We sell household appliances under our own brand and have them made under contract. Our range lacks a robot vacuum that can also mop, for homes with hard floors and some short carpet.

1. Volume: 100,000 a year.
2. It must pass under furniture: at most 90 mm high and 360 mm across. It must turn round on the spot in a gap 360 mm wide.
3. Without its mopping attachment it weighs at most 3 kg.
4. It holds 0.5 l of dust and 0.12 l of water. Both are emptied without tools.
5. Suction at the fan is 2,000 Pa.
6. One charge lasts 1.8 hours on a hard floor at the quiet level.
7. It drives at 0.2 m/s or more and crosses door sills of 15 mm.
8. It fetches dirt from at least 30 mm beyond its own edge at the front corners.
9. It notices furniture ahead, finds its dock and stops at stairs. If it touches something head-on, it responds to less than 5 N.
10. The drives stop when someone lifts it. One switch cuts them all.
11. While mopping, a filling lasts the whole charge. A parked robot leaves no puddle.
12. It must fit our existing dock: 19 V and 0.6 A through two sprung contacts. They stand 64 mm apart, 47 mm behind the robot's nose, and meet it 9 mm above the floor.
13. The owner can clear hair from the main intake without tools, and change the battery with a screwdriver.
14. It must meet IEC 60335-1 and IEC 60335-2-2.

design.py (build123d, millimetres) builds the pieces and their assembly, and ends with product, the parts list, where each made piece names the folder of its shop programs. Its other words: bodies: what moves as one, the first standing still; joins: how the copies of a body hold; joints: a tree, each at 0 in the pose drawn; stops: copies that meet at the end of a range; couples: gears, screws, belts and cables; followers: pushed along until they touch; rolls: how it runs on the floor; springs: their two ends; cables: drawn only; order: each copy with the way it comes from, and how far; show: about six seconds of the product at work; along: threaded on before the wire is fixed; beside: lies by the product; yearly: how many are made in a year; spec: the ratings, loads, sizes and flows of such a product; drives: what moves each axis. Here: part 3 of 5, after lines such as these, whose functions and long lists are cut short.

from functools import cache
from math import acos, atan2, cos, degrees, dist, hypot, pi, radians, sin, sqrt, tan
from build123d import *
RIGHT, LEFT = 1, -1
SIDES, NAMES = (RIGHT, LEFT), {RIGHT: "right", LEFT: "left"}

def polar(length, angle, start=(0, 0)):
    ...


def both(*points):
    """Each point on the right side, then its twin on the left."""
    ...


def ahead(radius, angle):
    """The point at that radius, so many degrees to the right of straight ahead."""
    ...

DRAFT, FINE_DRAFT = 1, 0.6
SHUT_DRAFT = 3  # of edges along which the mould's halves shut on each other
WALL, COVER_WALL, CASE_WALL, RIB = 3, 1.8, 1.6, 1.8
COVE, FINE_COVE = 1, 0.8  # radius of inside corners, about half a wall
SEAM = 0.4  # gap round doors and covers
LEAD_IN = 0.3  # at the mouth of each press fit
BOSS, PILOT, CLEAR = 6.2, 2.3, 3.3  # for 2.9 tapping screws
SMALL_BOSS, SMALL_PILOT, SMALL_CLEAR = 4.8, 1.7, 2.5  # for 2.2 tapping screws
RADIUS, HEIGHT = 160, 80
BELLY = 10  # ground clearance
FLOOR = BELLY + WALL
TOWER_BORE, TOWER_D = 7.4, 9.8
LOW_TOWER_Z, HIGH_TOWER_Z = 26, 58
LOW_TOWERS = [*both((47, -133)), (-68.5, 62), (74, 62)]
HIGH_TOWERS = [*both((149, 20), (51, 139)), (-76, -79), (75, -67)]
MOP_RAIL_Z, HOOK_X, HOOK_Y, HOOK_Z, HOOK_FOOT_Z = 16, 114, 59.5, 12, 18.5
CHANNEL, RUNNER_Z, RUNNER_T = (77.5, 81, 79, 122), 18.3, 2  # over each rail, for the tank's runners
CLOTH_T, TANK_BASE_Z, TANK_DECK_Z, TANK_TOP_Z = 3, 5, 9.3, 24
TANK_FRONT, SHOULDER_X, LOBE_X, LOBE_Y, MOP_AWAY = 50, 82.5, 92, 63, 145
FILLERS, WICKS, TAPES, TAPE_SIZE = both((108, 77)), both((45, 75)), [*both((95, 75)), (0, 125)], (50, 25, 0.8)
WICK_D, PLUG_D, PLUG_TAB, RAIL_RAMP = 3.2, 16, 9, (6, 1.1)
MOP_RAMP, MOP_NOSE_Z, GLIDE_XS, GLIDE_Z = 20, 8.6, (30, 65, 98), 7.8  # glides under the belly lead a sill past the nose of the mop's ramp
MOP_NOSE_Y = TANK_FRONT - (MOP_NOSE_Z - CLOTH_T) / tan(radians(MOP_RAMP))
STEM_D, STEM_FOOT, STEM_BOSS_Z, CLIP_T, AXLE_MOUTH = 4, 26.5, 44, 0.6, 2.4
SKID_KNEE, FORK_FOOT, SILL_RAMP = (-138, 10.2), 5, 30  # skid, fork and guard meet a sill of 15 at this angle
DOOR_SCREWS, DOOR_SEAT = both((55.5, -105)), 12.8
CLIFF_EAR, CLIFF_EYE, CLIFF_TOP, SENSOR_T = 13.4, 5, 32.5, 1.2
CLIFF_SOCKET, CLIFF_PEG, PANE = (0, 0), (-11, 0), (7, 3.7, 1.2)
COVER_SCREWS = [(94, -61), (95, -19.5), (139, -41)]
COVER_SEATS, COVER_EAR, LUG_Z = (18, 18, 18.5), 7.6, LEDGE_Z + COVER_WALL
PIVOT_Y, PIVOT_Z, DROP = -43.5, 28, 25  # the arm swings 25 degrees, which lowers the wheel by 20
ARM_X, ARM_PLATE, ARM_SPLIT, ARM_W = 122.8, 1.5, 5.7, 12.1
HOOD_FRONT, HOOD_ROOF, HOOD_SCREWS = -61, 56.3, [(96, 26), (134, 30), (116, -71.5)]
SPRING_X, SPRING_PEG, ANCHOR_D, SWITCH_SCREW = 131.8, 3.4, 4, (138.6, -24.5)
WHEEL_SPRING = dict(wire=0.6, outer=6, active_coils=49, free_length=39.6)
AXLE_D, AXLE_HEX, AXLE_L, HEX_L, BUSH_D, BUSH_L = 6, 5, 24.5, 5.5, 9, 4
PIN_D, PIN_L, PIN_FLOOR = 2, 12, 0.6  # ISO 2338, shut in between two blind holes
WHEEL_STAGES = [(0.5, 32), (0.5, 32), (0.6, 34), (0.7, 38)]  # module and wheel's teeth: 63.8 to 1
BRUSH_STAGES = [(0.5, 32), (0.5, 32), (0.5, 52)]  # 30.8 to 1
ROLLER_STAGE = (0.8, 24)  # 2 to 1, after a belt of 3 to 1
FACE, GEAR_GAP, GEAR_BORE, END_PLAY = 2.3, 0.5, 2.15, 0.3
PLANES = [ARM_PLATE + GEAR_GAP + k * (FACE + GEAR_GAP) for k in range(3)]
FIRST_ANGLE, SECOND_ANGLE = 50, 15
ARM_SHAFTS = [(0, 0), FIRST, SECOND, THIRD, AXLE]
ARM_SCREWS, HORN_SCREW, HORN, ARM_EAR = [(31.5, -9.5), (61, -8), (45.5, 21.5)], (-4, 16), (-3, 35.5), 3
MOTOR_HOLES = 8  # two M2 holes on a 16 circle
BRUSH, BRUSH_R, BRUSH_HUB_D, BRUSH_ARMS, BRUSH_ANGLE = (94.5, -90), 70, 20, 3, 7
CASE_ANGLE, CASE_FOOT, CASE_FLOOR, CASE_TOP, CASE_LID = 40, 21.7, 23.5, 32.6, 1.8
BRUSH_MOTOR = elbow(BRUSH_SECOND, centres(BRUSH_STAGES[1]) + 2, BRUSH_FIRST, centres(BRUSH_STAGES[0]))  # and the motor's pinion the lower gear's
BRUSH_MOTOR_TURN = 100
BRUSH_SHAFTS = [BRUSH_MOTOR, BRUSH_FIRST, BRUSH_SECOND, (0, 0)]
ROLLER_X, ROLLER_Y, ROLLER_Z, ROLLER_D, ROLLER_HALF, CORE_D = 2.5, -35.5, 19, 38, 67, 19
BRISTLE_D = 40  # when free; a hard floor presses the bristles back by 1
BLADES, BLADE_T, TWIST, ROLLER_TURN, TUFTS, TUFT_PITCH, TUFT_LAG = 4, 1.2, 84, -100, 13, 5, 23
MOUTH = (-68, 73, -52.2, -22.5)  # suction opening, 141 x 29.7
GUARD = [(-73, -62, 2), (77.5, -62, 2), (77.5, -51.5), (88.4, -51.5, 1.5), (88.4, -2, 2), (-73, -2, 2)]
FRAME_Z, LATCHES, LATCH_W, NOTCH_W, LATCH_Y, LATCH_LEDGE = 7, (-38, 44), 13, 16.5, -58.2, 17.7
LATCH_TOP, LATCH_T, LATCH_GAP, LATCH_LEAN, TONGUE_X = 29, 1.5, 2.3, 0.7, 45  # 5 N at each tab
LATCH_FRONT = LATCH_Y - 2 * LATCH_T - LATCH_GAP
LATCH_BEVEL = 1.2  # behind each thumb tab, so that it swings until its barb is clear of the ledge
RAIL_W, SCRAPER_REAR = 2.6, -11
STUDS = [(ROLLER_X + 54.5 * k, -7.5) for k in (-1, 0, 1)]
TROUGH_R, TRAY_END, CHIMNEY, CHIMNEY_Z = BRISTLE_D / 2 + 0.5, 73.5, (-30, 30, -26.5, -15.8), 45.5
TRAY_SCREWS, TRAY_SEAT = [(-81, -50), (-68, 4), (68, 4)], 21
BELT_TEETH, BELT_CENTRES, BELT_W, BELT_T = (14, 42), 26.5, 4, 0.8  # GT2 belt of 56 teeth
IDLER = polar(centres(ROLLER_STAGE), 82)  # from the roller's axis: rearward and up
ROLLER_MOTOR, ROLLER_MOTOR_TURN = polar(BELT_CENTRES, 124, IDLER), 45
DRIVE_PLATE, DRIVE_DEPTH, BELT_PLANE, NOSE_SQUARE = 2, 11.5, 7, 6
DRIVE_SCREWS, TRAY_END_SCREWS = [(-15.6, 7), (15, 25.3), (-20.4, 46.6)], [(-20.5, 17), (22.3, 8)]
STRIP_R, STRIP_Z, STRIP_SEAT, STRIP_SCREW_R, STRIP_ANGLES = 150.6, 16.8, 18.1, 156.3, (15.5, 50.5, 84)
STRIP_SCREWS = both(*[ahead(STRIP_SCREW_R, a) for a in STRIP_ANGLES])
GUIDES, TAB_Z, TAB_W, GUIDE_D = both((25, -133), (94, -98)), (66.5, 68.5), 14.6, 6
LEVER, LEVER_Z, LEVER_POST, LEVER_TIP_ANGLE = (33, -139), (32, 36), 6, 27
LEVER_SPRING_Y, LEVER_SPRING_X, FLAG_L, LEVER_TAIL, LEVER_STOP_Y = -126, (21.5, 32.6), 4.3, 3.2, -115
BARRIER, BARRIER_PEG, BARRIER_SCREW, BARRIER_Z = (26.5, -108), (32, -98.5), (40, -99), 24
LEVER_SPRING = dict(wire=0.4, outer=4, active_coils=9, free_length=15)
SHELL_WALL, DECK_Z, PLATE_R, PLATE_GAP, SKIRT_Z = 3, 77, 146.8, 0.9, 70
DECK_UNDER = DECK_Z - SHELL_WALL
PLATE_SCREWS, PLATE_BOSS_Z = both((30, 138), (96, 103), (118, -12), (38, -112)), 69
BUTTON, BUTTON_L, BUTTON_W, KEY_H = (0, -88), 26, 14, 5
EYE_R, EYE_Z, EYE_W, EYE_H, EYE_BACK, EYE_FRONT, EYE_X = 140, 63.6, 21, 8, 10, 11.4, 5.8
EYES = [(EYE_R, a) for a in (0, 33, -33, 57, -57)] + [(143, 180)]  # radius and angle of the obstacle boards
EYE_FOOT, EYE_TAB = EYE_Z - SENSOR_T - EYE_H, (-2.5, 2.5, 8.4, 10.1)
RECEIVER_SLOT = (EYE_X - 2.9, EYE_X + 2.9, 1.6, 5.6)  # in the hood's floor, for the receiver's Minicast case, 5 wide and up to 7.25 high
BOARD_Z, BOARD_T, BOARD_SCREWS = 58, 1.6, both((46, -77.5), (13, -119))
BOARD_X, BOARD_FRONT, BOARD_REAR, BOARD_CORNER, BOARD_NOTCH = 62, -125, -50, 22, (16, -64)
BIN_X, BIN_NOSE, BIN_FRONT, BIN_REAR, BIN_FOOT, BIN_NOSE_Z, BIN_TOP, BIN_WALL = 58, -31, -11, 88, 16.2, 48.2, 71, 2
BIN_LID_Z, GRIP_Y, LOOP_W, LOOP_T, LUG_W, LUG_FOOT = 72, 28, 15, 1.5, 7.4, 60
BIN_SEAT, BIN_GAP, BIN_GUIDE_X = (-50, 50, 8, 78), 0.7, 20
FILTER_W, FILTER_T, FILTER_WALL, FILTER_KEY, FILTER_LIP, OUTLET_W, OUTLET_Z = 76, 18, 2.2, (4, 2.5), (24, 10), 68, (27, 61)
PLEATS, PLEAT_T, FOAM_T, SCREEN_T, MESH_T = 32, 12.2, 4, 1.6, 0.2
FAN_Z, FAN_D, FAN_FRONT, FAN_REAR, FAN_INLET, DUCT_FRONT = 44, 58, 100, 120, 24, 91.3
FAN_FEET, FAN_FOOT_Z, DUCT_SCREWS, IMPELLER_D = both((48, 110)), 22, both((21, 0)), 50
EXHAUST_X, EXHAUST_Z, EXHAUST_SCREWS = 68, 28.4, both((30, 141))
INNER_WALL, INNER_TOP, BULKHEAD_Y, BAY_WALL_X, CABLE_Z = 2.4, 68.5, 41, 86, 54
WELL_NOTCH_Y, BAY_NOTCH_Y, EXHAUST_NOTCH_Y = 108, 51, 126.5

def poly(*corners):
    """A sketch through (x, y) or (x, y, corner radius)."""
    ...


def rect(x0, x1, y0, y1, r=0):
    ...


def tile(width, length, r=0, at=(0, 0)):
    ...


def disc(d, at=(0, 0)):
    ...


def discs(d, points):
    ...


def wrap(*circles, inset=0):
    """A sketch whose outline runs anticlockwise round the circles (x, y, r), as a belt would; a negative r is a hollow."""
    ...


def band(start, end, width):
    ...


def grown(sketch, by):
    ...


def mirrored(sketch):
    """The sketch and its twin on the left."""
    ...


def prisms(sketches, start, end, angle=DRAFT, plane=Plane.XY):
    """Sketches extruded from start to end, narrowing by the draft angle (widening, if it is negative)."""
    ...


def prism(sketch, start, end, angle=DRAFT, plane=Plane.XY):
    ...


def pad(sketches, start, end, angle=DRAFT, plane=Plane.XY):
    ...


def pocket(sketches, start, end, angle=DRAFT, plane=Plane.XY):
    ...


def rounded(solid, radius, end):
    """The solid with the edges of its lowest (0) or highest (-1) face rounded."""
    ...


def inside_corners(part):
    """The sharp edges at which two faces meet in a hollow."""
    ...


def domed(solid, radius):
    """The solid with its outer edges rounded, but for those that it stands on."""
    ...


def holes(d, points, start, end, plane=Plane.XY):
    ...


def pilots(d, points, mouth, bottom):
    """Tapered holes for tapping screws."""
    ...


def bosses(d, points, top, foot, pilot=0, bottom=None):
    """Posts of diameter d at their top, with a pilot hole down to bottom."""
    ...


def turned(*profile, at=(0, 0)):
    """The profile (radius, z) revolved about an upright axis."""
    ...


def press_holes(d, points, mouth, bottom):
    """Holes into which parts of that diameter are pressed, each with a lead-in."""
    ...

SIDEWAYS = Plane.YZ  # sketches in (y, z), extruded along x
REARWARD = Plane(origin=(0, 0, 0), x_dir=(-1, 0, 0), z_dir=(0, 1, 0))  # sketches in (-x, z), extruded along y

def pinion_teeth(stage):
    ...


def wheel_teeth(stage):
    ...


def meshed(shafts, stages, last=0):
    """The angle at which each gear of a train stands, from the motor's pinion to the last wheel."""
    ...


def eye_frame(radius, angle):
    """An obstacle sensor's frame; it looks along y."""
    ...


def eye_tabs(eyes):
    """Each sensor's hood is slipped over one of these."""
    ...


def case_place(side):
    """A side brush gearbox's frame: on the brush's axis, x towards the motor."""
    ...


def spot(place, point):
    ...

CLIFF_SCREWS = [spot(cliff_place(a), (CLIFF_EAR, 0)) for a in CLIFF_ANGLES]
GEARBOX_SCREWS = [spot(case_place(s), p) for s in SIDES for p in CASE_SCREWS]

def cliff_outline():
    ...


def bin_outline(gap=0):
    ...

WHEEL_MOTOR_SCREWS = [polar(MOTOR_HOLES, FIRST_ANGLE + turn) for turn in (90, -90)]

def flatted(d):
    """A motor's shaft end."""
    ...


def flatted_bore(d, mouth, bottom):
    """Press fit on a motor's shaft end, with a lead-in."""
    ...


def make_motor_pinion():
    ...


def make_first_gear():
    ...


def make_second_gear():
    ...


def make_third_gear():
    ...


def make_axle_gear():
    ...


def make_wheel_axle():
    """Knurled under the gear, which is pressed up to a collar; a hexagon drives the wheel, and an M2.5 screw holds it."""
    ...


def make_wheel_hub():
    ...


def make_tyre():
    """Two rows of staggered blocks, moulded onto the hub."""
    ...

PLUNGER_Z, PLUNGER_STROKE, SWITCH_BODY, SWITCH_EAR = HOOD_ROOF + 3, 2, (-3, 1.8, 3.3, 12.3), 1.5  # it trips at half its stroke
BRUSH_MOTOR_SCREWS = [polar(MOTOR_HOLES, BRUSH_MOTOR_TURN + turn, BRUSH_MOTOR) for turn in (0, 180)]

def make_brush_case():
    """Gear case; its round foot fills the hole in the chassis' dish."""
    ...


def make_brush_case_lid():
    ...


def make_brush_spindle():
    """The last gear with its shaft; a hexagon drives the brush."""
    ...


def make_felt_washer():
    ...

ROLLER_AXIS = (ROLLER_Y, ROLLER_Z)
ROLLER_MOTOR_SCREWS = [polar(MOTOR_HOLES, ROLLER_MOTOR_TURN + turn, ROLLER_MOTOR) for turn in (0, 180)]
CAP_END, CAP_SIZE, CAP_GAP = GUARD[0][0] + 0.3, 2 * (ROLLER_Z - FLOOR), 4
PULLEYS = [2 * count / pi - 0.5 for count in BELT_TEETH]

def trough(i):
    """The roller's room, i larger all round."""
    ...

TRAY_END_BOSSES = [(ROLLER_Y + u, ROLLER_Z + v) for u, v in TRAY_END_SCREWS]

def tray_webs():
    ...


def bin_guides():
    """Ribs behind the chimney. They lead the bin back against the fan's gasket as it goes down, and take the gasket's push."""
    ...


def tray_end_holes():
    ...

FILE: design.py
def make_roller_tray():
    """Trough over the roller, with the chimney that leads up to the bin, and the front of the bin's well."""
    with BuildPart() as tray:
        add(trough(COVER_WALL))
        pad((bin_outline(BIN_GAP + CASE_WALL) - bin_outline(BIN_GAP)) & rect(-70, 70, -50, GUARD[-1][1] - 0.6), INNER_TOP, FLOOR, -FINE_DRAFT)
        fillet(inside_corners(tray.part), FINE_COVE)
        add(bin_guides())
        pad([tile(RIB, 1.2, 0, p) for p in both((BIN_GUIDE_X, BIN_NOSE - BIN_GAP))], BIN_NOSE_Z + 6, FLOOR, -FINE_DRAFT)  # the bin's nose bears on these
        pad([tile(RIB, 1.2, 0, p) for p in both((BIN_GUIDE_X, BIN_NOSE - BIN_GAP))], BIN_NOSE_Z + 6, BIN_NOSE_Z + 10, 8)
        pad(tray_webs(), FLOOR + 3, TRAY_SEAT + 1, FINE_DRAFT)
        pad(discs(BOSS + 4.2, TRAY_SCREWS), FLOOR, TRAY_SEAT + 2)
        for y, z in TRAY_END_BOSSES:
            add(prism(poly((y - 2.6, FLOOR), (y + 2.6, FLOOR), (y + 2.3, z + 2.4, 2.2), (y - 2.3, z + 2.4, 2.2)), 60, TRAY_END, 0, SIDEWAYS)
                & prism(rect(TRAY_END - 7.5, 80, -70, 0), FLOOR, 50))
        add(trough(0), mode=Mode.SUBTRACT)
        fillet(inside_corners(tray.part).filter_by(lambda e: abs(e.center().X - MOUTH[0]) < 1 and e.distance_to((MOUTH[0], *ROLLER_AXIS)) < TROUGH_R + 0.5), FINE_COVE)
        pocket(discs(BOSS + 0.7, TRAY_SCREWS), FLOOR, TRAY_SEAT)
        holes(CLEAR, TRAY_SCREWS, TRAY_SEAT, TRAY_SEAT + 2)
        add(tray_end_holes(), mode=Mode.SUBTRACT)
    return tray.part


DRIVE_RINGS = [(0, 0, 12.6), (*IDLER, 16.6), (*ROLLER_MOTOR, 12.2)]
DRIVE_WAIST = (*TRAY_END_SCREWS[0], -4)  # passes between the screw's head and the belt
DRIVE_COVE = 0.5  # leaves the motor's screws a flat seat
DRIVE_SEAT, IDLER_PIN = 15, (-0.9, 13.1)


def drive_outline():
    roller, idler, motor = DRIVE_RINGS
    ears = [(*p, 2.8) for p in DRIVE_SCREWS]
    return wrap(roller, idler, ears[1], motor, ears[2], motor, DRIVE_WAIST, ears[0])


def make_drive_case():
    """Closes the trough's end and carries motor, belt and gears."""
    roller, idler, motor = DRIVE_RINGS
    end_wall = poly((-23.4, FLOOR - ROLLER_Z), (25.2, FLOOR - ROLLER_Z), (25.2, 22.6, 8), (-23.4, 22.6, 4))
    with BuildPart() as case:
        pad(end_wall, 0, DRIVE_PLATE)
        pad(drive_outline(), 0, DRIVE_DEPTH, FINE_DRAFT)
        add(rounded(prism(wrap(roller, idler, motor, DRIVE_WAIST, inset=CASE_WALL), DRIVE_DEPTH, DRIVE_PLATE, FINE_DRAFT), DRIVE_COVE, 0), mode=Mode.SUBTRACT)
        pad(disc(18.6), 0, -1, 0)
        press_holes(DRIVE_SEAT, [(0, 0)], DRIVE_PLATE - 0.8, -1)  # SF6700 flanged ball bearing
        holes(16.8, [(0, 0)], DRIVE_PLATE - 0.8, DRIVE_PLATE)
        pad(disc(6, IDLER), 0, IDLER_PIN[0] - 0.8, 0)
        press_holes(3, [IDLER], DRIVE_PLATE, IDLER_PIN[0])
        holes(10.2, [ROLLER_MOTOR], 0, DRIVE_PLATE)
        holes(2.3, ROLLER_MOTOR_SCREWS, 0, DRIVE_PLATE)
        holes(SMALL_CLEAR, TRAY_END_SCREWS, 0, DRIVE_PLATE)
        pilots(SMALL_PILOT, DRIVE_SCREWS, DRIVE_DEPTH, DRIVE_PLATE)
    return case.part


def make_drive_cover():
    with BuildPart() as cover:
        pad(drive_outline(), DRIVE_DEPTH, DRIVE_DEPTH + CASE_WALL, 0)
        holes(SMALL_CLEAR, DRIVE_SCREWS, DRIVE_DEPTH, DRIVE_DEPTH + CASE_WALL)
        pad(disc(6, IDLER), DRIVE_DEPTH + CASE_WALL, IDLER_PIN[1] + 1.3, 0)
        press_holes(3, [IDLER], DRIVE_DEPTH, IDLER_PIN[1] + 0.2)
    return cover.part


def pulley_teeth(k):
    """GT2 pulley."""
    return (disc(PULLEYS[k]) - [disc(1.2, polar(PULLEYS[k] / 2 - 0.2, 360 / BELT_TEETH[k] * n)) for n in range(BELT_TEETH[k])]).face()


def make_motor_pulley():
    with BuildPart() as pulley:
        pad(disc(PULLEYS[0] + 2.6), BELT_PLANE - 1.1, BELT_PLANE - 0.1, 0)
        pad(pulley_teeth(0), BELT_PLANE - 0.1, BELT_PLANE + BELT_W + 0.1, 0)
        flatted_bore(2.3, BELT_PLANE - 1.1, DRIVE_DEPTH)
    return pulley.part


def make_idler():
    """The large pulley with the pinion that drives the roller's gear."""
    top = BELT_PLANE + BELT_W + 0.3
    with BuildPart() as idler:
        pad(pinion_teeth(ROLLER_STAGE), DRIVE_PLATE + 0.15, BELT_PLANE - 1.1, 0)
        pad(disc(PULLEYS[1] + 2.2), BELT_PLANE - 1.1, BELT_PLANE - 0.1, 0)
        pad(pulley_teeth(1), BELT_PLANE - 0.1, top, 0)
        pocket(disc(PULLEYS[1] - 5) - disc(7), top, BELT_PLANE + 1)
        holes(3.15, [(0, 0)], 0, DRIVE_DEPTH)
    return idler.part


def make_roller_gear():
    """Its hub runs in a ball bearing and takes the roller's square."""
    low, high = DRIVE_PLATE + 0.15, BELT_PLANE - 1.4
    with BuildPart() as gear:
        pad(wheel_teeth(ROLLER_STAGE), low, high, 0)
        add(turned((0, -1), (5.03 - LEAD_IN, -1), (5.03, LEAD_IN - 1), (5.03, DRIVE_PLATE), (0, DRIVE_PLATE)))
        pad(disc(11.4), DRIVE_PLATE, low, 0)
        pocket(tile(NOSE_SQUARE + 0.4, NOSE_SQUARE + 0.4, 0.7), -1, 4)
    return gear.part


def make_belt():
    loop = lambda more: wrap((*IDLER, PULLEYS[1] / 2 + more), (*ROLLER_MOTOR, PULLEYS[0] / 2 + more))
    with BuildPart() as belt:
        pad(loop(BELT_T) - loop(0), BELT_PLANE, BELT_PLANE + BELT_W, 0)
    return belt.part


THROAT_R = BRISTLE_D / 2 + 0.3  # the roller's room in the guard
SCRAPER_ROOT = ROLLER_Y + sqrt(THROAT_R**2 - (ROLLER_Z - BELLY) ** 2)


def latch_plan(x):
    return rect(x - LATCH_W / 2, x + LATCH_W / 2, LATCH_Y - 12, LATCH_Y + 2)


def barb_plan(x):
    return rect(x - 2.8, x + 2.8, LATCH_FRONT - 1.9, LATCH_FRONT + LATCH_T)


def scraper_y(z):
    """The scraper's upper face, up which the roller throws the dirt."""
    return MOUTH[3] + (SCRAPER_ROOT - MOUTH[3]) * z / BELLY


def skid_side():
    """Side rails and front edge, seen from the side: they carry the guard over a sill, forward and backward."""
    ramp = (BELLY - FRAME_Z) / tan(radians(SILL_RAMP))
    return poly((MOUTH[2] - 0.4 - ramp, BELLY), (MOUTH[2] - 0.4, FRAME_Z), (scraper_y(FRAME_Z), FRAME_Z), (SCRAPER_ROOT, BELLY))


def make_guard():
    """Nothing hard hangs across it behind the opening: the soft scraper is the rear edge."""
    x0, x1, y0, y1 = MOUTH
    free_leg, bulge = LATCH_FRONT + LATCH_T, DRIVE_RINGS[0][2] + 1.9
    with BuildPart() as guard:
        pad(poly(*GUARD), FLOOR, BELLY, 0)
        pad(skid_side(), x0 - RAIL_W, x1 + RAIL_W, 0, SIDEWAYS)
        pad(rect(x0 - RAIL_W, x1 + RAIL_W, SCRAPER_REAR, GUARD[-1][1] - 0.2), BELLY, BELLY - 0.3, 30)
        # bulge under the drive gear, ramped at both sides
        keel = ROLLER_Z - bulge / cos(radians(SILL_RAMP))
        half = (BELLY - keel) / tan(radians(SILL_RAMP))
        add(prism(poly((ROLLER_Y - half, BELLY), (ROLLER_Y, keel, bulge), (ROLLER_Y + half, BELLY)), x1, 90, 0, SIDEWAYS) & prism(rect(x1 + 0.1, GUARD[3][0] - 0.1, -70, 0), BELLY, 0))
        add(prism(disc(2 * DRIVE_RINGS[0][2] + 0.8, ROLLER_AXIS), 70, 89, 0, SIDEWAYS) & prism(rect(x1 - 1, TRAY_END + DRIVE_DEPTH + CASE_WALL + 0.4, -55, -15), FLOOR, 0), mode=Mode.SUBTRACT)
        # suction opening and its centre bar
        add(prism(disc(2 * THROAT_R, ROLLER_AXIS), -80, 80, 0, SIDEWAYS) & prism(rect(x0 - 0.1, x1 + 0.1, -60, -10), FLOOR, 0), mode=Mode.SUBTRACT)
        pocket(rect(*MOUTH), 0, FLOOR, 0)
        pocket(rect(x0, x1, y1, SCRAPER_ROOT), 0, BELLY, 0)
        bar = poly((y0 - 0.3, FRAME_Z), (scraper_y(FRAME_Z), FRAME_Z), (SCRAPER_ROOT, BELLY), (SCRAPER_ROOT + 1, BELLY), (SCRAPER_ROOT + 1, BELLY + 2), (y1 - 1, FRAME_Z + 1.3), (y0 - 2, FRAME_Z + 1.3))
        pad(bar, ROLLER_X - 1, ROLLER_X + 1, 0, SIDEWAYS)
        # slot and holes that key the scraper
        pocket(rect(x0 - 1, x1 + 1, SCRAPER_REAR - 1.6, SCRAPER_REAR), BELLY, FLOOR, 0)
        holes(3, STUDS, BELLY - 0.3, FLOOR)
        pad([tile(12, 4.5, 1, p) for p in both((TONGUE_X, -1.2))], FLOOR, FLOOR + 1.8, 0)  # tongues that hook behind the chassis
        pad([tile(12, 2, 0, p) for p in both((TONGUE_X, GUARD[-1][1] + SEAM - 1.1))], BELLY + 1.5, FLOOR, 0)  # take up the seam, so that the latches keep their hold
        # two U-shaped spring latches; their free legs lean back, so that the crowns swing in past the ledge
        pocket([rect(x - NOTCH_W / 2, x + NOTCH_W / 2, -64, LATCH_Y - LATCH_T) for x in LATCHES], BELLY, FLOOR, 0)
        spring = poly((LATCH_Y, FLOOR), (LATCH_Y - 0.2, LATCH_TOP, 2), (LATCH_FRONT + LATCH_LEAN, LATCH_TOP, 2), (LATCH_FRONT, FLOOR), (free_leg, FLOOR),
                      (free_leg + LATCH_LEAN - 0.1, LATCH_TOP - LATCH_T, 0.6), (LATCH_Y - LATCH_T - 0.2, LATCH_TOP - LATCH_T, 0.6), (LATCH_Y - LATCH_T, FLOOR))
        catch = LATCH_LEDGE + 0.2
        barb = poly((LATCH_FRONT + 0.8, FLOOR), (LATCH_FRONT, FLOOR), (LATCH_FRONT - 0.05, catch), (LATCH_FRONT - 1.4, catch), (LATCH_FRONT - 1.4, catch + 0.6), (LATCH_FRONT + 0.8, catch + 5.3))
        bevel = poly((LATCH_Y - LATCH_T, FLOOR), (LATCH_Y - LATCH_T, BELLY), (LATCH_Y - LATCH_T + LATCH_BEVEL, BELLY))
        for x in LATCHES:
            pocket(bevel, x - NOTCH_W / 2, x + NOTCH_W / 2, 0, SIDEWAYS)
            add(prism(spring, x - LATCH_W, x + LATCH_W, 0, SIDEWAYS) & prism(latch_plan(x), FLOOR, LATCH_TOP + 1, SHUT_DRAFT))
            pad(rect(x - LATCH_W / 2, x + LATCH_W / 2, LATCH_FRONT - 3.2, free_leg) - rect(x - 3, x + 3, LATCH_FRONT - 1.9, LATCH_FRONT), BELLY, FLOOR, 0)
            add(prism(barb, x - LATCH_W, x + LATCH_W, 0, SIDEWAYS) & prism(barb_plan(x), FLOOR, LATCH_TOP, SHUT_DRAFT))
    return guard.part


def make_scraper():
    """Thin soft lip behind the suction opening, moulded through the guard. It wipes the floor, and folds back at a sill."""
    x0, x1, _, y1 = MOUTH
    neck = (scraper_y(BELLY - 2) + 1.4, BELLY - 2)
    root = poly((SCRAPER_ROOT, BELLY), (scraper_y(BELLY - 2), BELLY - 2), neck, (SCRAPER_REAR, BELLY - 1), (SCRAPER_REAR, BELLY))
    with BuildPart() as scraper:
        pad(root, x0 - RAIL_W, x1 + RAIL_W, 0, SIDEWAYS)
        pad(poly((y1, 0), (y1 + 1.2, 0), neck, (scraper_y(BELLY - 2), BELLY - 2)), x0 + 0.3, x1 - 0.3, 0, SIDEWAYS)
        pad(rect(x0 - 1, x1 + 1, SCRAPER_REAR - 1.6, SCRAPER_REAR), BELLY, FLOOR, 0)
        pad(discs(3, STUDS), BELLY - 0.3, FLOOR, 0)
        pad(rect(0.4 - BIN_X, BIN_X - 0.4, SCRAPER_REAR - 1.6, -5), FLOOR, FLOOR + 1.2, 0)
    return scraper.part


# ---------------------------------------------------------------- air path

FILTER_H = BIN_TOP - BIN_FOOT - BIN_WALL - 0.2
FILTER_LEAN = FILTER_H / 2 * tan(radians(FINE_DRAFT))  # of the bin's rear wall, and the other way of its runners, over half the filter's height
FILTER_REAR = BIN_REAR - BIN_WALL - FILTER_LEAN - 2.2
FILTER_MOUTH = Plane.XY.offset(FILTER_T).rotated((2 * FINE_DRAFT, 0, 0))
FILTER_ROOM = (FILTER_W - 2 * FILTER_WALL, FILTER_H - 2 * FILTER_WALL)
FLAP_Y = BIN_NOSE + BIN_WALL + COVE + 1.7
FLAP_STUDS = both((12, FLAP_Y), (26, FLAP_Y))
INLET = (CHIMNEY[0] + 1, CHIMNEY[1] - 1, CHIMNEY[2] + 2, CHIMNEY[3])


def make_bin():
    """0.5 l. Its nose lies on the chimney; the air leaves through the filter in the rear wall."""
    def tub(i):
        under_nose = rounded(prism(rect(-70, 70, -50, BIN_FRONT + i), BIN_NOSE_Z + i, 0, -FINE_DRAFT), COVE + i, -1)
        return prism(bin_outline(-i), BIN_TOP, BIN_FOOT + i, FINE_DRAFT) - under_nose

    x, rear, slot = FILTER_W / 2 + 0.2, BIN_REAR - 1.2, FILTER_REAR - FILTER_KEY[1] - 0.8
    y, studs = FILTER_REAR - FILTER_T - SCREEN_T + FILTER_LEAN - 0.02, BIN_NOSE_Z + BIN_WALL + 1.6
    runner = poly((x, rear), (x, y), (x - 3, y), (x - 3, y - 2.4), (x + 2.4, y - 2.4), (x + 2.4, rear))
    slotted = runner + rect(x + 1, x + FILTER_KEY[0] + 2.6, slot - 2.4, rear) - rect(x - 1, x + FILTER_KEY[0] + 0.2, slot, BIN_REAR)
    on_lip = lambda at: abs(at.Y - y) < 1.5 and abs(at.X) < x + 1  # these corners stay square for the filter's screen
    with BuildPart() as dust_bin:
        add(rounded(tub(0), COVE + BIN_WALL, 0))
        add(tub(BIN_WALL), mode=Mode.SUBTRACT)
        pad([slotted.face(), runner.mirror(Plane.YZ)], BIN_FOOT + 1, BIN_TOP - 8, FINE_DRAFT)  # only the right runner takes the filter's key
        corners = inside_corners(dust_bin.part).filter_by_position(Axis.Z, BIN_FOOT + BIN_WALL - 0.1, BIN_TOP - 8.1)
        fillet([edge for edge in corners if not on_lip(edge.center())], COVE)
        pad(grown(rect(*BIN_SEAT, 6), -RIB - 0.1), BIN_FOOT, FLOOR + 0.3, 34)  # the foot's taper leads it into its seat
        pocket(grown(rect(*BIN_SEAT, 6), -RIB - 3.1), BIN_FOOT, FLOOR + 0.3, -DRAFT)
        pad(mirrored(tile(3, LUG_W, 0, (BIN_X - 0.45, GRIP_Y))), BIN_TOP, LUG_FOOT, FINE_DRAFT)  # lugs for the lid's latches
        pocket(poly((BIN_REAR - 2.5, BIN_FOOT), (BIN_REAR, BIN_FOOT), (BIN_REAR, BIN_FOOT + 3.8)), -BIN_X, BIN_X, 0, SIDEWAYS)  # rides over the fan's gasket
        pocket(poly((BIN_NOSE, BIN_NOSE_Z), (BIN_NOSE + 1.6, BIN_NOSE_Z), (BIN_NOSE, BIN_NOSE_Z + 2.8)), -BIN_X, BIN_X, 0, SIDEWAYS)  # and its nose into the well
        pocket(rect(*INLET, 2), BIN_NOSE_Z, BIN_NOSE_Z + BIN_WALL, 0)
        pocket(rect(-OUTLET_W / 2, OUTLET_W / 2, *OUTLET_Z, 3), BIN_REAR - 4, BIN_REAR + 1, 0, REARWARD)
        add([turned((0, BIN_NOSE_Z + 1), (1, BIN_NOSE_Z + 1), (1, studs), (1.2, studs + 0.2), (0.7, studs + 1.4), (0, studs + 1.4), at=p) for p in FLAP_STUDS])
    return dust_bin.part


def loop_windows():
    return prisms(mirrored(rect(BIN_X, BIN_X + 5, GRIP_Y - LUG_W / 2 - 0.3, GRIP_Y + LUG_W / 2 + 0.3)), LUG_FOOT - 0.05, DECK_Z, -SHUT_DRAFT)


def make_bin_lid():
    """Two loops snap under the bin's lugs. The bin is lifted by the rib between the finger wells, and the robot's lid holds it down there."""
    top, x, well = BIN_LID_Z + BIN_WALL, BIN_X + 0.05, tile(34, 36, 6, (0, GRIP_Y))
    with BuildPart() as lid:
        pad(bin_outline() + tile(2 * (x + LOOP_T), LOOP_W, 0, (0, GRIP_Y)), BIN_LID_Z, top, 0)
        add(rounded(prism(grown(well, 2), BIN_LID_Z, BIN_LID_Z - 10), COVE + BIN_WALL, 0))
        pocket(well, top, BIN_LID_Z - 8)
        pad(tile(36, 2.8, 0, (0, GRIP_Y)), BIN_LID_Z - 8, DECK_Z - 0.2, FINE_DRAFT)
        fillet(inside_corners(lid.part).filter_by(lambda e: abs(e.center().X) < BIN_X / 2 and e.center().Z < top - 1), COVE)
        pad((bin_outline(-3.05) - bin_outline(-4.5)) - tile(FILTER_W + 2 * FILTER_KEY[0] + 1, 12, 0, (0, BIN_REAR)), BIN_LID_Z, BIN_LID_Z - 3, 0)
        pad(mirrored(tile(LOOP_T, LOOP_W, 0, (x + LOOP_T / 2, GRIP_Y))), BIN_LID_Z, LUG_FOOT - 3.5, FINE_DRAFT)
        add(loop_windows(), mode=Mode.SUBTRACT)
        pocket(mirrored(poly((x, LUG_FOOT - 1.5), (x, LUG_FOOT - 3.5), (x + 1, LUG_FOOT - 3.5))), GRIP_Y - LOOP_W, GRIP_Y + LOOP_W, 0, REARWARD)  # lead-in
    return lid.part


def make_lid_gasket():
    with BuildPart() as gasket:
        pad(bin_outline() - bin_outline(-3), 0, 1.5, 0)
    return gasket.part


def make_bin_flap():
    """Bends up at its thin hinge in the air stream, by 50 degrees at 100 Pa, and falls shut when the fan stops."""
    with BuildPart() as flap:
        pad(rect(INLET[0] - 2, INLET[1] + 2, FLAP_Y - 1.7, INLET[3] + 2, 1), 0, 0.8, 0)
        pad(rect(INLET[0] - 2, INLET[1] + 2, FLAP_Y - 1.7, FLAP_Y + 1.7, 1), 0, 1.6, 0)
        pocket(rect(-40, 40, FLAP_Y + 1.7, FLAP_Y + 3.7), 0.4, 0.8, 0)
        holes(1.6, FLAP_STUDS, 0, 1.6)  # stretched over the barbed studs
    return flap.part


def make_filter_frame():
    """A wedge: pushed down between the runners, it squeezes its gasket against the bin's rear wall. The grid backs the pleats,
    the key at its right lets it in one way round, and a finger hooks under the lip to draw it."""
    (key, key_t), (lip_w, lip) = FILTER_KEY, FILTER_LIP
    with BuildPart() as frame:
        pad(tile(FILTER_W, FILTER_H, 1), 0, FILTER_T + lip, FINE_DRAFT)
        pocket(tile(*FILTER_ROOM), 1.2, FILTER_T + lip, -FINE_DRAFT)
        pocket(tile(FILTER_W + 2, FILTER_H + 2) - tile(lip_w, 10, 0, (0, FILTER_H / 2)), 0, lip + 1, -FINE_DRAFT, FILTER_MOUTH)
        pad(tile(2 * key, FILTER_H - 2, 1, (FILTER_W / 2, 0)) & rect(FILTER_W / 2 - 1, FILTER_W, -FILTER_H, FILTER_H), 0, key_t, 0)
        pocket([tile(15, 21, 1, (x * 17.4, y * 11.7)) for x in (-1.5, -0.5, 0.5, 1.5) for y in SIDES], 0, 1.2, 0)
    return frame.part


def make_filter_gasket():
    """Like all gaskets here, of soft polyurethane foam: 6 kPa at a quarter of its thickness, so 5 N on the wedge."""
    with BuildPart() as gasket:
        pad(tile(FILTER_W, FILTER_H, 1) - tile(FILTER_W - 6.2, FILTER_H - 6.2, 1), 0, 3, 0)
    return gasket.part


def make_filter_pleats():
    """340 cm2 of paper."""
    width, half = FILTER_ROOM[0] - 0.2, FILTER_ROOM[1] / 2 - 0.05
    ridge = [(width * (k / (2 * PLEATS) - 0.5), 1.2 + k % 2 * (PLEAT_T - 1.2)) for k in range(2 * PLEATS + 1)]
    with BuildPart() as paper:
        pad(poly(*ridge, *[(x, z + 1.2) for x, z in ridge[::-1]]), -half, half, 0, Plane.XZ)
    return paper.part


def make_filter_foam():
    """Washable pad of open foam, squeezed into the frame ahead of the pleats."""
    with BuildPart() as foam:
        pad(tile(FILTER_ROOM[0] + 1, FILTER_ROOM[1] + 1, 1), 0, FOAM_T, 0)
    return foam.part


def mesh_outline(gap=0):
    return tile(FILTER_W - 6 + 2 * gap, FILTER_H - 7 + 2 * gap, 1)


def make_filter_screen():
    """Carries the mesh that keeps hair and fluff off the foam. It stands between the filter and the runners' lips."""
    with BuildPart() as screen:
        pad(tile(FILTER_W, FILTER_H - 0.4, 1), 0, SCREEN_T, 0)
        pocket(tile(FILTER_LIP[0] + 0.6, 4.4, 0, (0, FILTER_H / 2)), 0, SCREEN_T, 0)
        pocket(mesh_outline(0.1), 0, MESH_T, 0)
        pocket([tile(20.5, FILTER_H - 11, 1, (x * 22.7, 0)) for x in (-1, 0, 1)], 0, SCREEN_T, 0)
    return screen.part


def make_screen_mesh():
    with BuildPart() as mesh:
        pad(mesh_outline(), 0, MESH_T, 0)
    return mesh.part


def make_chimney_gasket():
    with BuildPart() as gasket:
        pad(grown(rect(*CHIMNEY, 2), 4) - rect(*CHIMNEY, 2), 0, 4, 0)
    return gasket.part


FAN_GASKET = 5


def duct_mouth(grow=0):
    return tile(OUTLET_W + 2 * grow, OUTLET_Z[1] - OUTLET_Z[0] + 2 * grow, 3 + grow)


def make_fan_gasket():
    with BuildPart() as gasket:
        pad(duct_mouth(5.5) - duct_mouth(), 0, FAN_GASKET, 0)
    return gasket.part


def make_fan_duct():
    """Gathers the air from the filter into the blower's eye, where two bars keep a finger from the impeller."""
    depth = FAN_FRONT - DUCT_FRONT
    with BuildPart() as duct:
        pad(duct_mouth(7.5), 0, COVER_WALL, 0)
        add(rounded(prism(duct_mouth(COVER_WALL + 0.2), 0, depth, 2), COVE + COVER_WALL, -1))
        pocket(duct_mouth(0.2), 0, depth - COVER_WALL, 2)
        fillet(inside_corners(duct.part), COVE)
        pocket(disc(FAN_INLET) - [tile(1.4, 30, 0, p) for p in both((4.2, 0))], 0, depth, 0)
        holes(SMALL_CLEAR, DUCT_SCREWS, 0, depth)
    return duct.part


def make_blower():
    """Bought brushless blower: volute, motor, back plate and feet."""
    depth, foot = FAN_REAR - FAN_FRONT, FAN_FOOT_Z - FAN_Z
    volute = lambda inset: wrap((0, 0, FAN_D / 2), (-34, 21, 6), (-34, 9, 6), inset=inset)
    with BuildPart() as blower:
        pad(volute(0), 0, depth, 0)
        pad(rect(-44, FAN_D / 2 - 3, -FAN_D / 2, DECK_UNDER - FAN_Z - 0.6, 3), depth - 1.5, depth, 0)
        pad(rect(-53, 53, foot, foot + 2.5), 5, 15, 0)
        pad(disc(26), depth, depth + 14, 0)
        pocket(volute(1.8), 4, depth - 1.8, 0)
        pocket(rect(-37.5, -23, 7, 24, 2), depth - 2, depth, 0)
        holes(FAN_INLET, [(0, 0)], 0, 4)
        holes(3.1, [(0, 0)], depth - 2, depth + 12)
        pad(discs(4.6, DUCT_SCREWS), 4, 6.5, 0)
        holes(SMALL_PILOT, DUCT_SCREWS, 0, 5.8)
        holes(CLEAR, [(x, y - FAN_FRONT) for x, y in FAN_FEET], -foot - 3, -foot + 1, Plane.XZ)
    return blower.part


def make_impeller():
    """At 21000 rpm its tips run at 55 m/s, which gives 2100 Pa."""
    depth = FAN_REAR - FAN_FRONT
    with BuildPart() as impeller:
        pad(disc(IMPELLER_D + 1), depth - 4, depth - 2.8, 0)
        pad([Rot(0, 0, 40 * k) * band(polar(10, 0), polar(IMPELLER_D / 2 - 0.3, 45), 1) for k in range(9)], 7.2, depth - 4, 0)
        pad(disc(7), 10, depth - 4, 0)
        pad(disc(3), depth - 4, depth + 11.8, 0)
    return impeller.part


def exhaust_sides(inset=0):
    """All that lies between the tray's side walls. They lean, for the mould's halves shut along their open ends."""
    return prism(tile(2 * (EXHAUST_X + 0.5 - inset), 380), DECK_UNDER, EXHAUST_Z, SHUT_DRAFT)


def exhaust_room():
    """The tray's inside, its inlet, and a notch for the rear sensor's cable."""
    floor = EXHAUST_Z + CASE_WALL
    room = (prism(rect(-80, 80, FAN_REAR + 0.7 + CASE_WALL, 200), floor, DECK_UNDER, -FINE_DRAFT) & exhaust_sides(CASE_WALL)).solid()
    return [room.fillet(FINE_COVE, [edge for edge in room.edges() if edge.center().Z < DECK_UNDER - 1]),
            prism(rect(-16, 39, FAN_REAR - 5, FAN_REAR + 5), floor, DECK_UNDER, -SHUT_DRAFT),
            prism(tile(6, 3, 0, (-EXHAUST_X + 1, EXHAUST_NOTCH_Y)), EYE_Z - 1, DECK_UNDER, -SHUT_DRAFT)]


def make_exhaust_duct():
    """Open tray behind the blower, roofed by the top shell; it leads the air to both groups of vents."""
    with BuildPart() as duct:
        pad(disc(2 * (RADIUS - WALL - 2)) & rect(-80, 80, FAN_REAR + 0.7, 170), EXHAUST_Z, DECK_UNDER - 0.3, -FINE_DRAFT)
        add(exhaust_sides(), mode=Mode.INTERSECT)
        add(exhaust_room(), mode=Mode.SUBTRACT)
        bosses(2.6, [(x, FOAM[2] + FOAM[3] + 1.7) for x in (FOAM[0] + 4, FOAM[1] - 4)], EXHAUST_Z + 32, EXHAUST_Z + 1)  # back the foam
        pad(eye_frame(*EYES[-1]) * rect(-8, 8, *EYE_TAB[2:]), EYE_FOOT, EXHAUST_Z + 1, -FINE_DRAFT)  # carries the rear sensor
        add(eye_tabs(EYES[-1:]))
        holes(TOWER_D + 1.6, HIGH_TOWERS[2:4], EXHAUST_Z, EXHAUST_Z + CASE_WALL)
        holes(CLEAR, EXHAUST_SCREWS, EXHAUST_Z, EXHAUST_Z + CASE_WALL)
    return duct.part


FOAM = (17, 42, FAN_REAR + 7.5, 5)  # it breaks the jet, and the air spreads round it: from x, to x, front face, thickness


def make_exhaust_foam():
    with BuildPart() as foam:
        pad(rect(-FOAM[1], -FOAM[0], EXHAUST_Z + CASE_WALL, DECK_UNDER - 1, 1), 0, FOAM[3], 0)
    return foam.part


# ---------------------------------------------------------------- mop module

RUNNER = (CHANNEL[0] + 0.4, LOBE_X - 0.4, CHANNEL[2] + 0.4, CHANNEL[3] - 2)
RUNNER_PLACES = [Pos(*p, RUNNER_Z) for p in both((sum(RUNNER[:2]) / 2, sum(RUNNER[2:]) / 2))]
RUNNER_PEGS = [(0, -8), (0, 12)]  # locate it for welding


def tank_outline(inset=0):
    return (disc(2 * (RADIUS - 1 - inset)) & rect(-145 + inset, 145 - inset, TANK_FRONT + inset, 170)).face()


def plug_outline(gap=0):
    return disc(PLUG_D + 2 * gap) + band((0, 0), (0, PLUG_D / 2 + PLUG_TAB - 4), 8 + 2 * gap)


def make_mop_tank():
    """0.12 l. Two lobes fill the seats under the chassis; its runners slide onto the rails, and two catches click behind the hooks.
    Each lobe has its filler, with a dip under the plug's tab."""
    def lobe(x, top, i=0):
        outline = disc(2 * (RADIUS - 1.6 - i)) & poly((x + i, LOBE_Y + i, 10 - i), (140 - i, LOBE_Y + i), (140 - i, 128 - i), (x + i, 128 - i))
        return prism(outline, TANK_BASE_Z + 1, top - i, 2)

    x = HOOK_X - 5.2
    catch = poly((x - 1.3, HOOK_Y - 4.6), (x - 0.1, HOOK_Y - 4.6), (x + 1, HOOK_Y - 2.9), (x, HOOK_Y - 1.8), (x, HOOK_Y + 1), (x - 1.3, HOOK_Y + 1))
    with BuildPart() as tank:
        pad(tank_outline(), TANK_BASE_Z, TANK_DECK_Z, 2)
        add(mirrored(lobe(SHOULDER_X, RUNNER_Z)) + mirrored(lobe(LOBE_X, TANK_TOP_Z)))
        for level in inside_corners(tank.part).filter_by(lambda e: hypot(e.center().X, e.center().Y) < RADIUS - 10).group_by(Axis.Z):
            fillet(level, FINE_COVE)
        pad(mirrored(catch), TANK_DECK_Z - 1, HOOK_FOOT_Z + 2.7, FINE_DRAFT)
        pocket(tank_outline(CASE_WALL), TANK_BASE_Z, TANK_DECK_Z - CASE_WALL, 2)
        fillet(inside_corners(tank.part).filter_by(lambda e: e.length > RADIUS), FINE_COVE)
        for room in (lobe(LOBE_X, TANK_TOP_Z, CASE_WALL), lobe(SHOULDER_X, RUNNER_Z, CASE_WALL + 0.2)):
            add(mirrored(domed(room, FINE_COVE)), mode=Mode.SUBTRACT)
        pad([band((x, 85), (x, 130), 1.4) for x in (-50, 0, 50)], TANK_DECK_Z - 1, TANK_BASE_Z, 0)
        pad(discs(2.5, [spot(place, peg) for place in RUNNER_PLACES for peg in RUNNER_PEGS]), RUNNER_Z, RUNNER_Z + RUNNER_T - 0.2, 0)
        dips = [(x, y + PLUG_D / 2 + PLUG_TAB + 1) for x, y in FILLERS]
        pad(discs(14 + 2 * CASE_WALL, dips), TANK_TOP_Z - 1, TANK_TOP_Z - 4 - CASE_WALL, 15)
        pocket(discs(13.6, dips), TANK_TOP_Z, TANK_TOP_Z - 4, 15)
        pocket([Pos(*p) * plug_outline(0.5) for p in FILLERS], TANK_TOP_Z - 0.6, TANK_TOP_Z, 0)
        holes(11, FILLERS, TANK_TOP_Z - CASE_WALL, TANK_TOP_Z)
    return tank.part


def make_tank_runner():
    """Its nose is pointed and ramped below, to find the rail; its tail is ramped above, to leave the rail's window."""
    x, y, ramp = (RUNNER[1] - RUNNER[0]) / 2, (RUNNER[3] - RUNNER[2]) / 2, RAIL_RAMP[0]
    with BuildPart() as runner:
        pad(poly((3 - x, -y, 1), (x - 3, -y, 1), (x, 9 - y), (x, y, 2), (-x, y, 2), (-x, 9 - y)), 0, RUNNER_T, 0)
        pocket([poly((-y, 0), (ramp - y, 0), (-y, RUNNER_T / 2)), poly((y, RUNNER_T), (y - ramp, RUNNER_T), (y, RUNNER_T / 2))], -x, x, 0, SIDEWAYS)
        holes(2.6, RUNNER_PEGS, 0, RUNNER_T)
    return runner.part


def make_hook_tape():
    with BuildPart() as tape:
        pad(tile(*TAPE_SIZE[:2], 3), 0, TAPE_SIZE[2], 0)
    return tape.part


def make_mop_base():
    with BuildPart() as base:
        pad(tank_outline(), CLOTH_T, TANK_BASE_Z, 0)
        # ramp that leads the mop over a sill; its top stays level with the tank's deck, to slide in under the belly
        crest = TANK_FRONT - (TANK_DECK_Z - TANK_BASE_Z) / tan(radians(MOP_RAMP))
        ramp = poly((TANK_FRONT + 1, CLOTH_T), (TANK_FRONT, CLOTH_T), (MOP_NOSE_Y, MOP_NOSE_Z), (MOP_NOSE_Y, TANK_DECK_Z), (crest, TANK_DECK_Z),
                    (TANK_FRONT, TANK_BASE_Z), (TANK_FRONT + 1, TANK_BASE_Z))
        pad(ramp, -144, 144, 0, SIDEWAYS)
        pad(tank_outline(CASE_WALL + 0.2) - tank_outline(CASE_WALL + 1.4), TANK_BASE_Z, TANK_BASE_Z + 1, 0)  # locates the tank for welding
        holes(WICK_D, WICKS, CLOTH_T, TANK_BASE_Z)
        pocket([tile(TAPE_SIZE[0] + 1, TAPE_SIZE[1] + 1, 3, p) for p in TAPES], CLOTH_T, CLOTH_T + TAPE_SIZE[2], 0)
    return base.part


def make_tank_plug():
    """Shuts the tank airtight; it is peeled out by its tab. The air valve sits in its middle."""
    with BuildPart() as plug:
        pad(plug_outline(), -1.2, 0, 0)
        add(turned((0, -1.2), (5.75, -1.2), (5.75, -2.3), (6.15, -2.6), (5, -4.5), (3.8, -4.5), (3.9, -2), (0, -2)))
        holes(2.9, [(0, 0)], -2, 0)
        holes(5.2, [(0, 0)], -0.6, 0)
    return plug.part


def make_air_valve():
    """Duckbill. It lets air in at 300 Pa, more than the water's head of 180, so water leaves only while the cloth sucks it."""
    bill = poly((-1.5, -2), (-0.2, -5.5), (0.2, -5.5), (1.5, -2), (1.5, 0), (-1.5, 0))
    with BuildPart() as valve:
        add(prism(disc(3), 0, -5.5, 0) & prism(bill, -2, 2, 0, SIDEWAYS))
        pad(disc(5), -0.6, 0, 0)
        pocket(disc(1.8), 0, -4, 11)
    return valve.part


def make_wick():
    """Squeezed into the base, it passes 0.5 ml a minute to a cloth that wipes itself dry."""
    with BuildPart() as wick:
        pad(disc(WICK_D + 0.8), 0, 3, 0)
    return wick.part


def make_mop_cloth():
    with BuildPart() as cloth:
        pad(grown(tank_outline(), 1), 0, CLOTH_T, 0)
    return cloth.part


# ---------------------------------------------------------------- boards

def board_outline():
    """Its front corners follow the rim; the notch clears the roller's motor."""
    x, y = BOARD_NOTCH
    return poly((-BOARD_X, BOARD_REAR, 2), (-BOARD_X, BOARD_FRONT + BOARD_CORNER), (BOARD_CORNER - BOARD_X, BOARD_FRONT), (BOARD_X - BOARD_CORNER, BOARD_FRONT),
                (BOARD_X, BOARD_FRONT + BOARD_CORNER), (BOARD_X, y, 2), (x, y, 2), (x, BOARD_REAR, 2))


def make_main_board():
    with BuildPart() as board:
        extrude(board_outline(), BOARD_T)
        holes(3.2, BOARD_SCREWS, 0, BOARD_T)
    return board.part


def make_cliff_board():
    with BuildPart() as board:
        extrude(cliff_outline(), SENSOR_T)
        holes(2.2, [CLIFF_PEG], 0, SENSOR_T)
        holes(2.4, [(CLIFF_EAR, 0)], 0, SENSOR_T)
    return board.part


def eye_outline(back=EYE_BACK):
    """Its front follows the bumper."""
    return (rect(-EYE_W / 2, EYE_W / 2, -back, 20, 1.5) & disc(2 * (EYE_R + EYE_FRONT), (0, -EYE_R))).face()


def eye_channels():
    """A room each for emitter and receiver, and a narrower snout ahead of it."""
    room, snout = rect(EYE_X - 3.6, EYE_X + 3.6, 0.8, 7.2, 0.5), rect(EYE_X - 2.2, EYE_X + 2.2, 2, EYE_FRONT + 2)
    slot = prisms(rect(*RECEIVER_SLOT, 0.3), 1.2 - EYE_H, -EYE_H)
    return prisms(mirrored(room), 0, 1.2 - EYE_H, FINE_DRAFT) + prisms(mirrored(snout), 0, 1.2 - EYE_H, SHUT_DRAFT) + slot


def make_sensor_hood():
    """Opaque, and roofed by its board. The snouts end 4 short of the window, so that its glare misses the receiver."""
    with BuildPart() as hood:
        pad(eye_outline(4.2), 0, -EYE_H, FINE_DRAFT)
        add(eye_channels(), mode=Mode.SUBTRACT)
        pocket(mirrored(rect(2.6, EYE_W / 2 - 1.2, -3, -0.4, 0.5)) + [rect(-1, 1, 2.6, 7, 0.5)], 0, 1.2 - EYE_H)
        pocket(grown(rect(*EYE_TAB), 0.05), -EYE_H, 0, FINE_DRAFT)
        pilots(SMALL_PILOT, [(0, 0)], 0, 1.2 - EYE_H)
    return hood.part


def make_obstacle_board():
    with BuildPart() as board:
        extrude(eye_outline(), SENSOR_T)
        holes(2.4, [(0, 0)], 0, SENSOR_T)
    return board.part


# ---------------------------------------------------------------- bought parts

TAG_L = 3


def motor_tags(d):
    return both((4, -d / 3))

def make_motor(d, length, collar, shaft, encoder=False):
    """A brushed motor's can, behind its front face; two M2 holes take its screws."""
    with BuildPart() as can:
        add(turned((0, 1.2), (collar / 2, 1.2), (collar / 2, 0), (d / 2, 0, 0.8), (d / 2, -length + 2.5), (d / 2 - 0.4, -length + 2.5), (d / 2 - 0.4, -length),
                   (3.5, -length), (3.5, -length - 1), (0, -length - 1)))
        if encoder:
            pad(disc(d - 1), -length - 0.2, -length - 1.4, 0)  # board with the Hall sensors
            pad(tile(3.6, 9, 0, (9, 0)), -length - 1.4, -length - 4.6, 0)  # socket
        else:
            pad([tile(0.6, 2.4, 0, p) for p in motor_tags(d)], -length, -length - TAG_L, 0)
        holes(shaft + 0.06, [(0, 0)], 2, -length - 2)
        holes(2, both((MOTOR_HOLES, 0)), 0, -3.5)
    return can.part


def make_rotor(shaft, seat, reach, length, encoder=False):
    """Its flat drives the pinion or pulley, which sits against the flat's end."""
    with BuildPart() as rotor:
        pad(disc(shaft), -length - (4.2 if encoder else 0.8), seat, 0)
        add(prism(flatted(shaft), seat, reach, 0) & turned((0, 0), (shaft, 0), (shaft, reach - shaft / 2 - 0.2), (shaft / 2 - 0.2, reach), (0, reach)))
        if encoder:
            pad(disc(12), -length - 2, -length - 4.2, 0)  # magnet disc
    return rotor.part


def make_screw(d, length, head, height, tapping=True, washer=0):
    """Pan head with a cross recess."""
    point = [(0.1 * d, -length), (d / 2, -length + 0.8 * d)] if tapping else [(0.38 * d, -length), (d / 2, -length + 0.12 * d)]
    flange = [(washer / 2, 0), (washer / 2, 0.7), (head / 2, 0.7)] if washer else [(head / 2, 0)]
    with BuildPart() as screw:
        add(turned((0, -length), *point, (d / 2, 0), *flange, (head / 2, height, 0.45 * height), (0, height)))
        pocket(tile(0.58 * head, 0.13 * head) + tile(0.13 * head, 0.58 * head), height, 0.4 * height, 0)
    return screw.part


def make_pin(d, length, edge=0):
    with BuildPart() as pin:
        Cylinder(d / 2, length, align=(Align.CENTER, Align.CENTER, Align.MIN))
        chamfer(pin.edges().filter_by(GeomType.CIRCLE), edge or d / 10)
    return pin.part


def make_ring(outer, inner, length):
    """A bush, a bearing's ring or a coil spring."""
    with BuildPart() as ring:
        with BuildSketch():
            Circle(outer / 2)
            Circle(inner / 2, mode=Mode.SUBTRACT)
        extrude(amount=length)
    return ring.part


def make_bush():
    with BuildPart() as bush:
        add(make_ring(BUSH_D, AXLE_D + 0.05, BUSH_L))
        chamfer(bush.edges().filter_by(GeomType.CIRCLE), LEAD_IN)
    return bush.part


WHEEL_SPRING_ENDS = (PIVOT_Y + HORN[0] - SPRING_PEG / 2, BULKHEAD_Y + INNER_WALL / 2)  # its hooks bear on the far sides of peg and anchor


def make_wheel_spring():
    return make_ring(WHEEL_SPRING["outer"], WHEEL_SPRING["outer"] - 2 * WHEEL_SPRING["wire"], WHEEL_SPRING_ENDS[1] - WHEEL_SPRING_ENDS[0])


def make_bumper_spring():
    return make_ring(LEVER_SPRING["outer"], LEVER_SPRING["outer"] - 2 * LEVER_SPRING["wire"], LEVER_SPRING_X[1] - LEVER_SPRING_X[0] - 0.06)


def make_clip():
    with BuildPart() as clip:
        pad(disc(7) - disc(3.2) - poly((0, 1.35), (0, -1.35), (4, -1.6), (4, 1.6)), 0, CLIP_T, 0)
    return clip.part


def make_rocker():
    with BuildPart() as rocker:
        pad(tile(21, 15), 0, 2, 0)
        pad(tile(19, 12.7), 0, -11, 0)
        pad([tile(0.8, 4.8, 0, (x, 0)) for x in (-3.5, 3.5)], -11, -17, 0)
        pad(poly((-8.3, 2), (8.3, 2), (8.3, 5), (0, 3), (-8.3, 3)), -5, 5, 0, Plane.XZ)
    return rocker.part


def make_key():
    with BuildPart() as key:
        pad(tile(6, 6), 0, 3.5, 0)
        holes(3.6, [(0, 0)], 1.7, 3.5)
    return key.part


def make_key_plunger():
    with BuildPart() as plunger:
        pad(disc(3.5), 2, KEY_H, 0)
    return plunger.part


# ---------------------------------------------------------------- where everything sits

FLIP = Rot(180, 0, 0)
WHEEL_MOTOR, BRUSH_MOTOR_CAN, ROLLER_MOTOR_CAN = (24.4, 27, 6.4, 2), (32, 19.5, 6.4, 2), (27.7, 47, 10, 2.3)  # can, length, collar, shaft
WHEEL_ANGLES = meshed(ARM_SHAFTS, WHEEL_STAGES)


def arm_place(side):
    return Pos(side * ARM_X, PIVOT_Y, PIVOT_Z) * SIDEWAYS.location


def on_arm(side, point, depth, turn=0, inward=False):
    """A place on the gear arm, facing outboard unless inward."""
    place = arm_place(side) * Pos(*point, side * depth) * Rot(0, 0, turn)
    return place * FLIP if (side == LEFT) != inward else place


def brush_angle(side):
    return -90 - side * (90 - BRUSH_ANGLE)


def brush_place(side):
    return Pos(side * BRUSH[0], BRUSH[1]) * Rot(0, 0, brush_angle(side))


def in_case(side, shaft, z):
    """A place on one of a side gearbox's shafts, turned so that its gear meshes."""
    angles = meshed(BRUSH_SHAFTS, BRUSH_STAGES, side * (BRUSH_ANGLE - CASE_ANGLE))
    return case_place(side) * Pos(*BRUSH_SHAFTS[shaft], z) * Rot(0, 0, angles[shaft])


def brush_motor_place(side):
    return case_place(side) * Pos(*BRUSH_MOTOR, CASE_TOP + CASE_LID) * Rot(0, 0, BRUSH_MOTOR_TURN) * FLIP


def wheel_motor_place(side):
    return on_arm(side, (0, 0), 0, FIRST_ANGLE + 90)


def eye_place(radius, angle):
    return eye_frame(radius, angle) * Pos(0, 0, EYE_Z - SENSOR_T)


def downward(points, z):
    return [Pos(*p, z) for p in points]


def upward(points, z):
    return [Pos(*p, z) * FLIP for p in points]


ROLLER_PLACE = Pos(ROLLER_X, *ROLLER_AXIS) * SIDEWAYS.location * Rot(0, 0, ROLLER_TURN)
DRIVE_PLACE = Pos(TRAY_END, *ROLLER_AXIS) * SIDEWAYS.location
ROLLER_MOTOR_PLACE = DRIVE_PLACE * Pos(*ROLLER_MOTOR) * Rot(0, 0, ROLLER_MOTOR_TURN)
CAP_PLACE = Pos(ROLLER_X - ROLLER_HALF - CAP_GAP, *ROLLER_AXIS) * SIDEWAYS.location * FLIP
FAN_PLACE = Pos(0, FAN_FRONT, FAN_Z) * REARWARD.location
DUCT_PLACE = Pos(0, DUCT_FRONT, FAN_Z) * REARWARD.location
FILTER_PLACE = Pos(0, FILTER_REAR, BIN_FOOT + BIN_WALL + FILTER_H / 2) * Rot(90 - FINE_DRAFT, 0, 0)
SCREEN_PLACE = FILTER_PLACE * FILTER_MOUTH.location
MOP_PLACE = Pos(0, MOP_AWAY)
KEY_PLACE = Pos(*BUTTON, BOARD_Z + BOARD_T)

# Screws by size, and within a size by what they hold
SCREWS = {
    "Screw": {
        "tray": downward(TRAY_SCREWS, TRAY_SEAT + 2),
        "gearboxes": downward(GEARBOX_SCREWS, CASE_TOP + CASE_LID),
        "wheel covers": [p for screw, seat in zip(COVER_SCREWS, COVER_SEATS) for p in upward(both(screw), seat)],
        "housings": downward(both(*HOOD_SCREWS), PIVOT_Z + 2),
        "blower": downward(FAN_FEET, FAN_FOOT_Z + 2.5),
        "board": downward(BOARD_SCREWS, BOARD_Z + BOARD_T),
        "top plate": upward(PLATE_SCREWS, PLATE_BOSS_Z - 2),
        "shell": upward(LOW_TOWERS, LOW_TOWER_Z - WALL) + upward(HIGH_TOWERS, HIGH_TOWER_Z - WALL),
        "door": upward(DOOR_SCREWS, DOOR_SEAT),
        "exhaust": downward(EXHAUST_SCREWS, EXHAUST_Z + CASE_WALL)},
    "Small screw": {
        "right horn": [on_arm(RIGHT, HORN_SCREW, ARM_SPLIT + CASE_WALL)],
        "left horn": [on_arm(LEFT, HORN_SCREW, ARM_SPLIT + CASE_WALL)],
        "barriers": downward(both(BARRIER_SCREW), BARRIER_Z + 1.6),
        "drop switches": downward(both(SWITCH_SCREW), HOOD_ROOF + SWITCH_EAR),
        "drive case": [DRIVE_PLACE * p for p in downward(TRAY_END_SCREWS, DRIVE_PLATE)],
        "drive cover": [DRIVE_PLACE * p for p in downward(DRIVE_SCREWS, DRIVE_DEPTH + CASE_WALL)],
        "duct": [FAN_PLACE * p for p in upward(DUCT_SCREWS, -COVER_WALL)],
        "eyes": downward([ahead(*eye) for eye in EYES], EYE_Z),
        "strip": upward(STRIP_SCREWS, STRIP_SEAT)},
    "Long screw": {
        **{NAMES[s]: [on_arm(s, p, ARM_W) for p in ARM_SCREWS] for s in SIDES},
        "cliff": downward(CLIFF_SCREWS, CLIFF_TOP + SENSOR_T)},
    "Flange screw": {
        "bumper arms": downward(both(LEVER), LEVER_Z[1] + 0.3),
        "bumper": upward(GUIDES, TAB_Z[0] - 0.1)},
    "Motor screw": {
        **{f"{NAMES[s]} wheel": [on_arm(s, p, ARM_PLATE) for p in WHEEL_MOTOR_SCREWS] for s in SIDES},
        **{f"{NAMES[s]} brush": [case_place(s) * p for p in upward(BRUSH_MOTOR_SCREWS, CASE_TOP)] for s in SIDES},
        "roller": [DRIVE_PLACE * p for p in downward(ROLLER_MOTOR_SCREWS, DRIVE_PLATE)]}}


def screw_places(kind):
    return [place for places in SCREWS[kind].values() for place in places]


def screws(kind, *uses):
    """The names of the screws of one size that hold these things."""
    every = [use for use, places in SCREWS[kind].items() for _ in places]
    return [f"{kind}-{k + 1}" for k, use in enumerate(every) if use in uses]


if __name__ == "__main__":
    pinion, first_gear, second_gear, third_gear, axle_gear = make_motor_pinion(), make_first_gear(), make_second_gear(), make_third_gear(), make_axle_gear()
    axle, bush, hub, tyre, pin = make_wheel_axle(), make_bush(), make_wheel_hub(), make_tyre(), make_pin(PIN_D, PIN_L)
    wheel_motor, wheel_rotor = make_motor(*WHEEL_MOTOR, True), make_rotor(2, PLANES[0] - 0.1, PLANES[0] + FACE + 0.1, WHEEL_MOTOR[1], True)
    brush_motor, brush_rotor = make_motor(*BRUSH_MOTOR_CAN), make_rotor(2, CASE_LID + GEAR_GAP - 0.1, CASE_LID + GEAR_GAP + FACE + 0.1, BRUSH_MOTOR_CAN[1])
    case, case_lid, spindle, felt = make_brush_case(), make_brush_case_lid(), make_brush_spindle(), make_felt_washer()
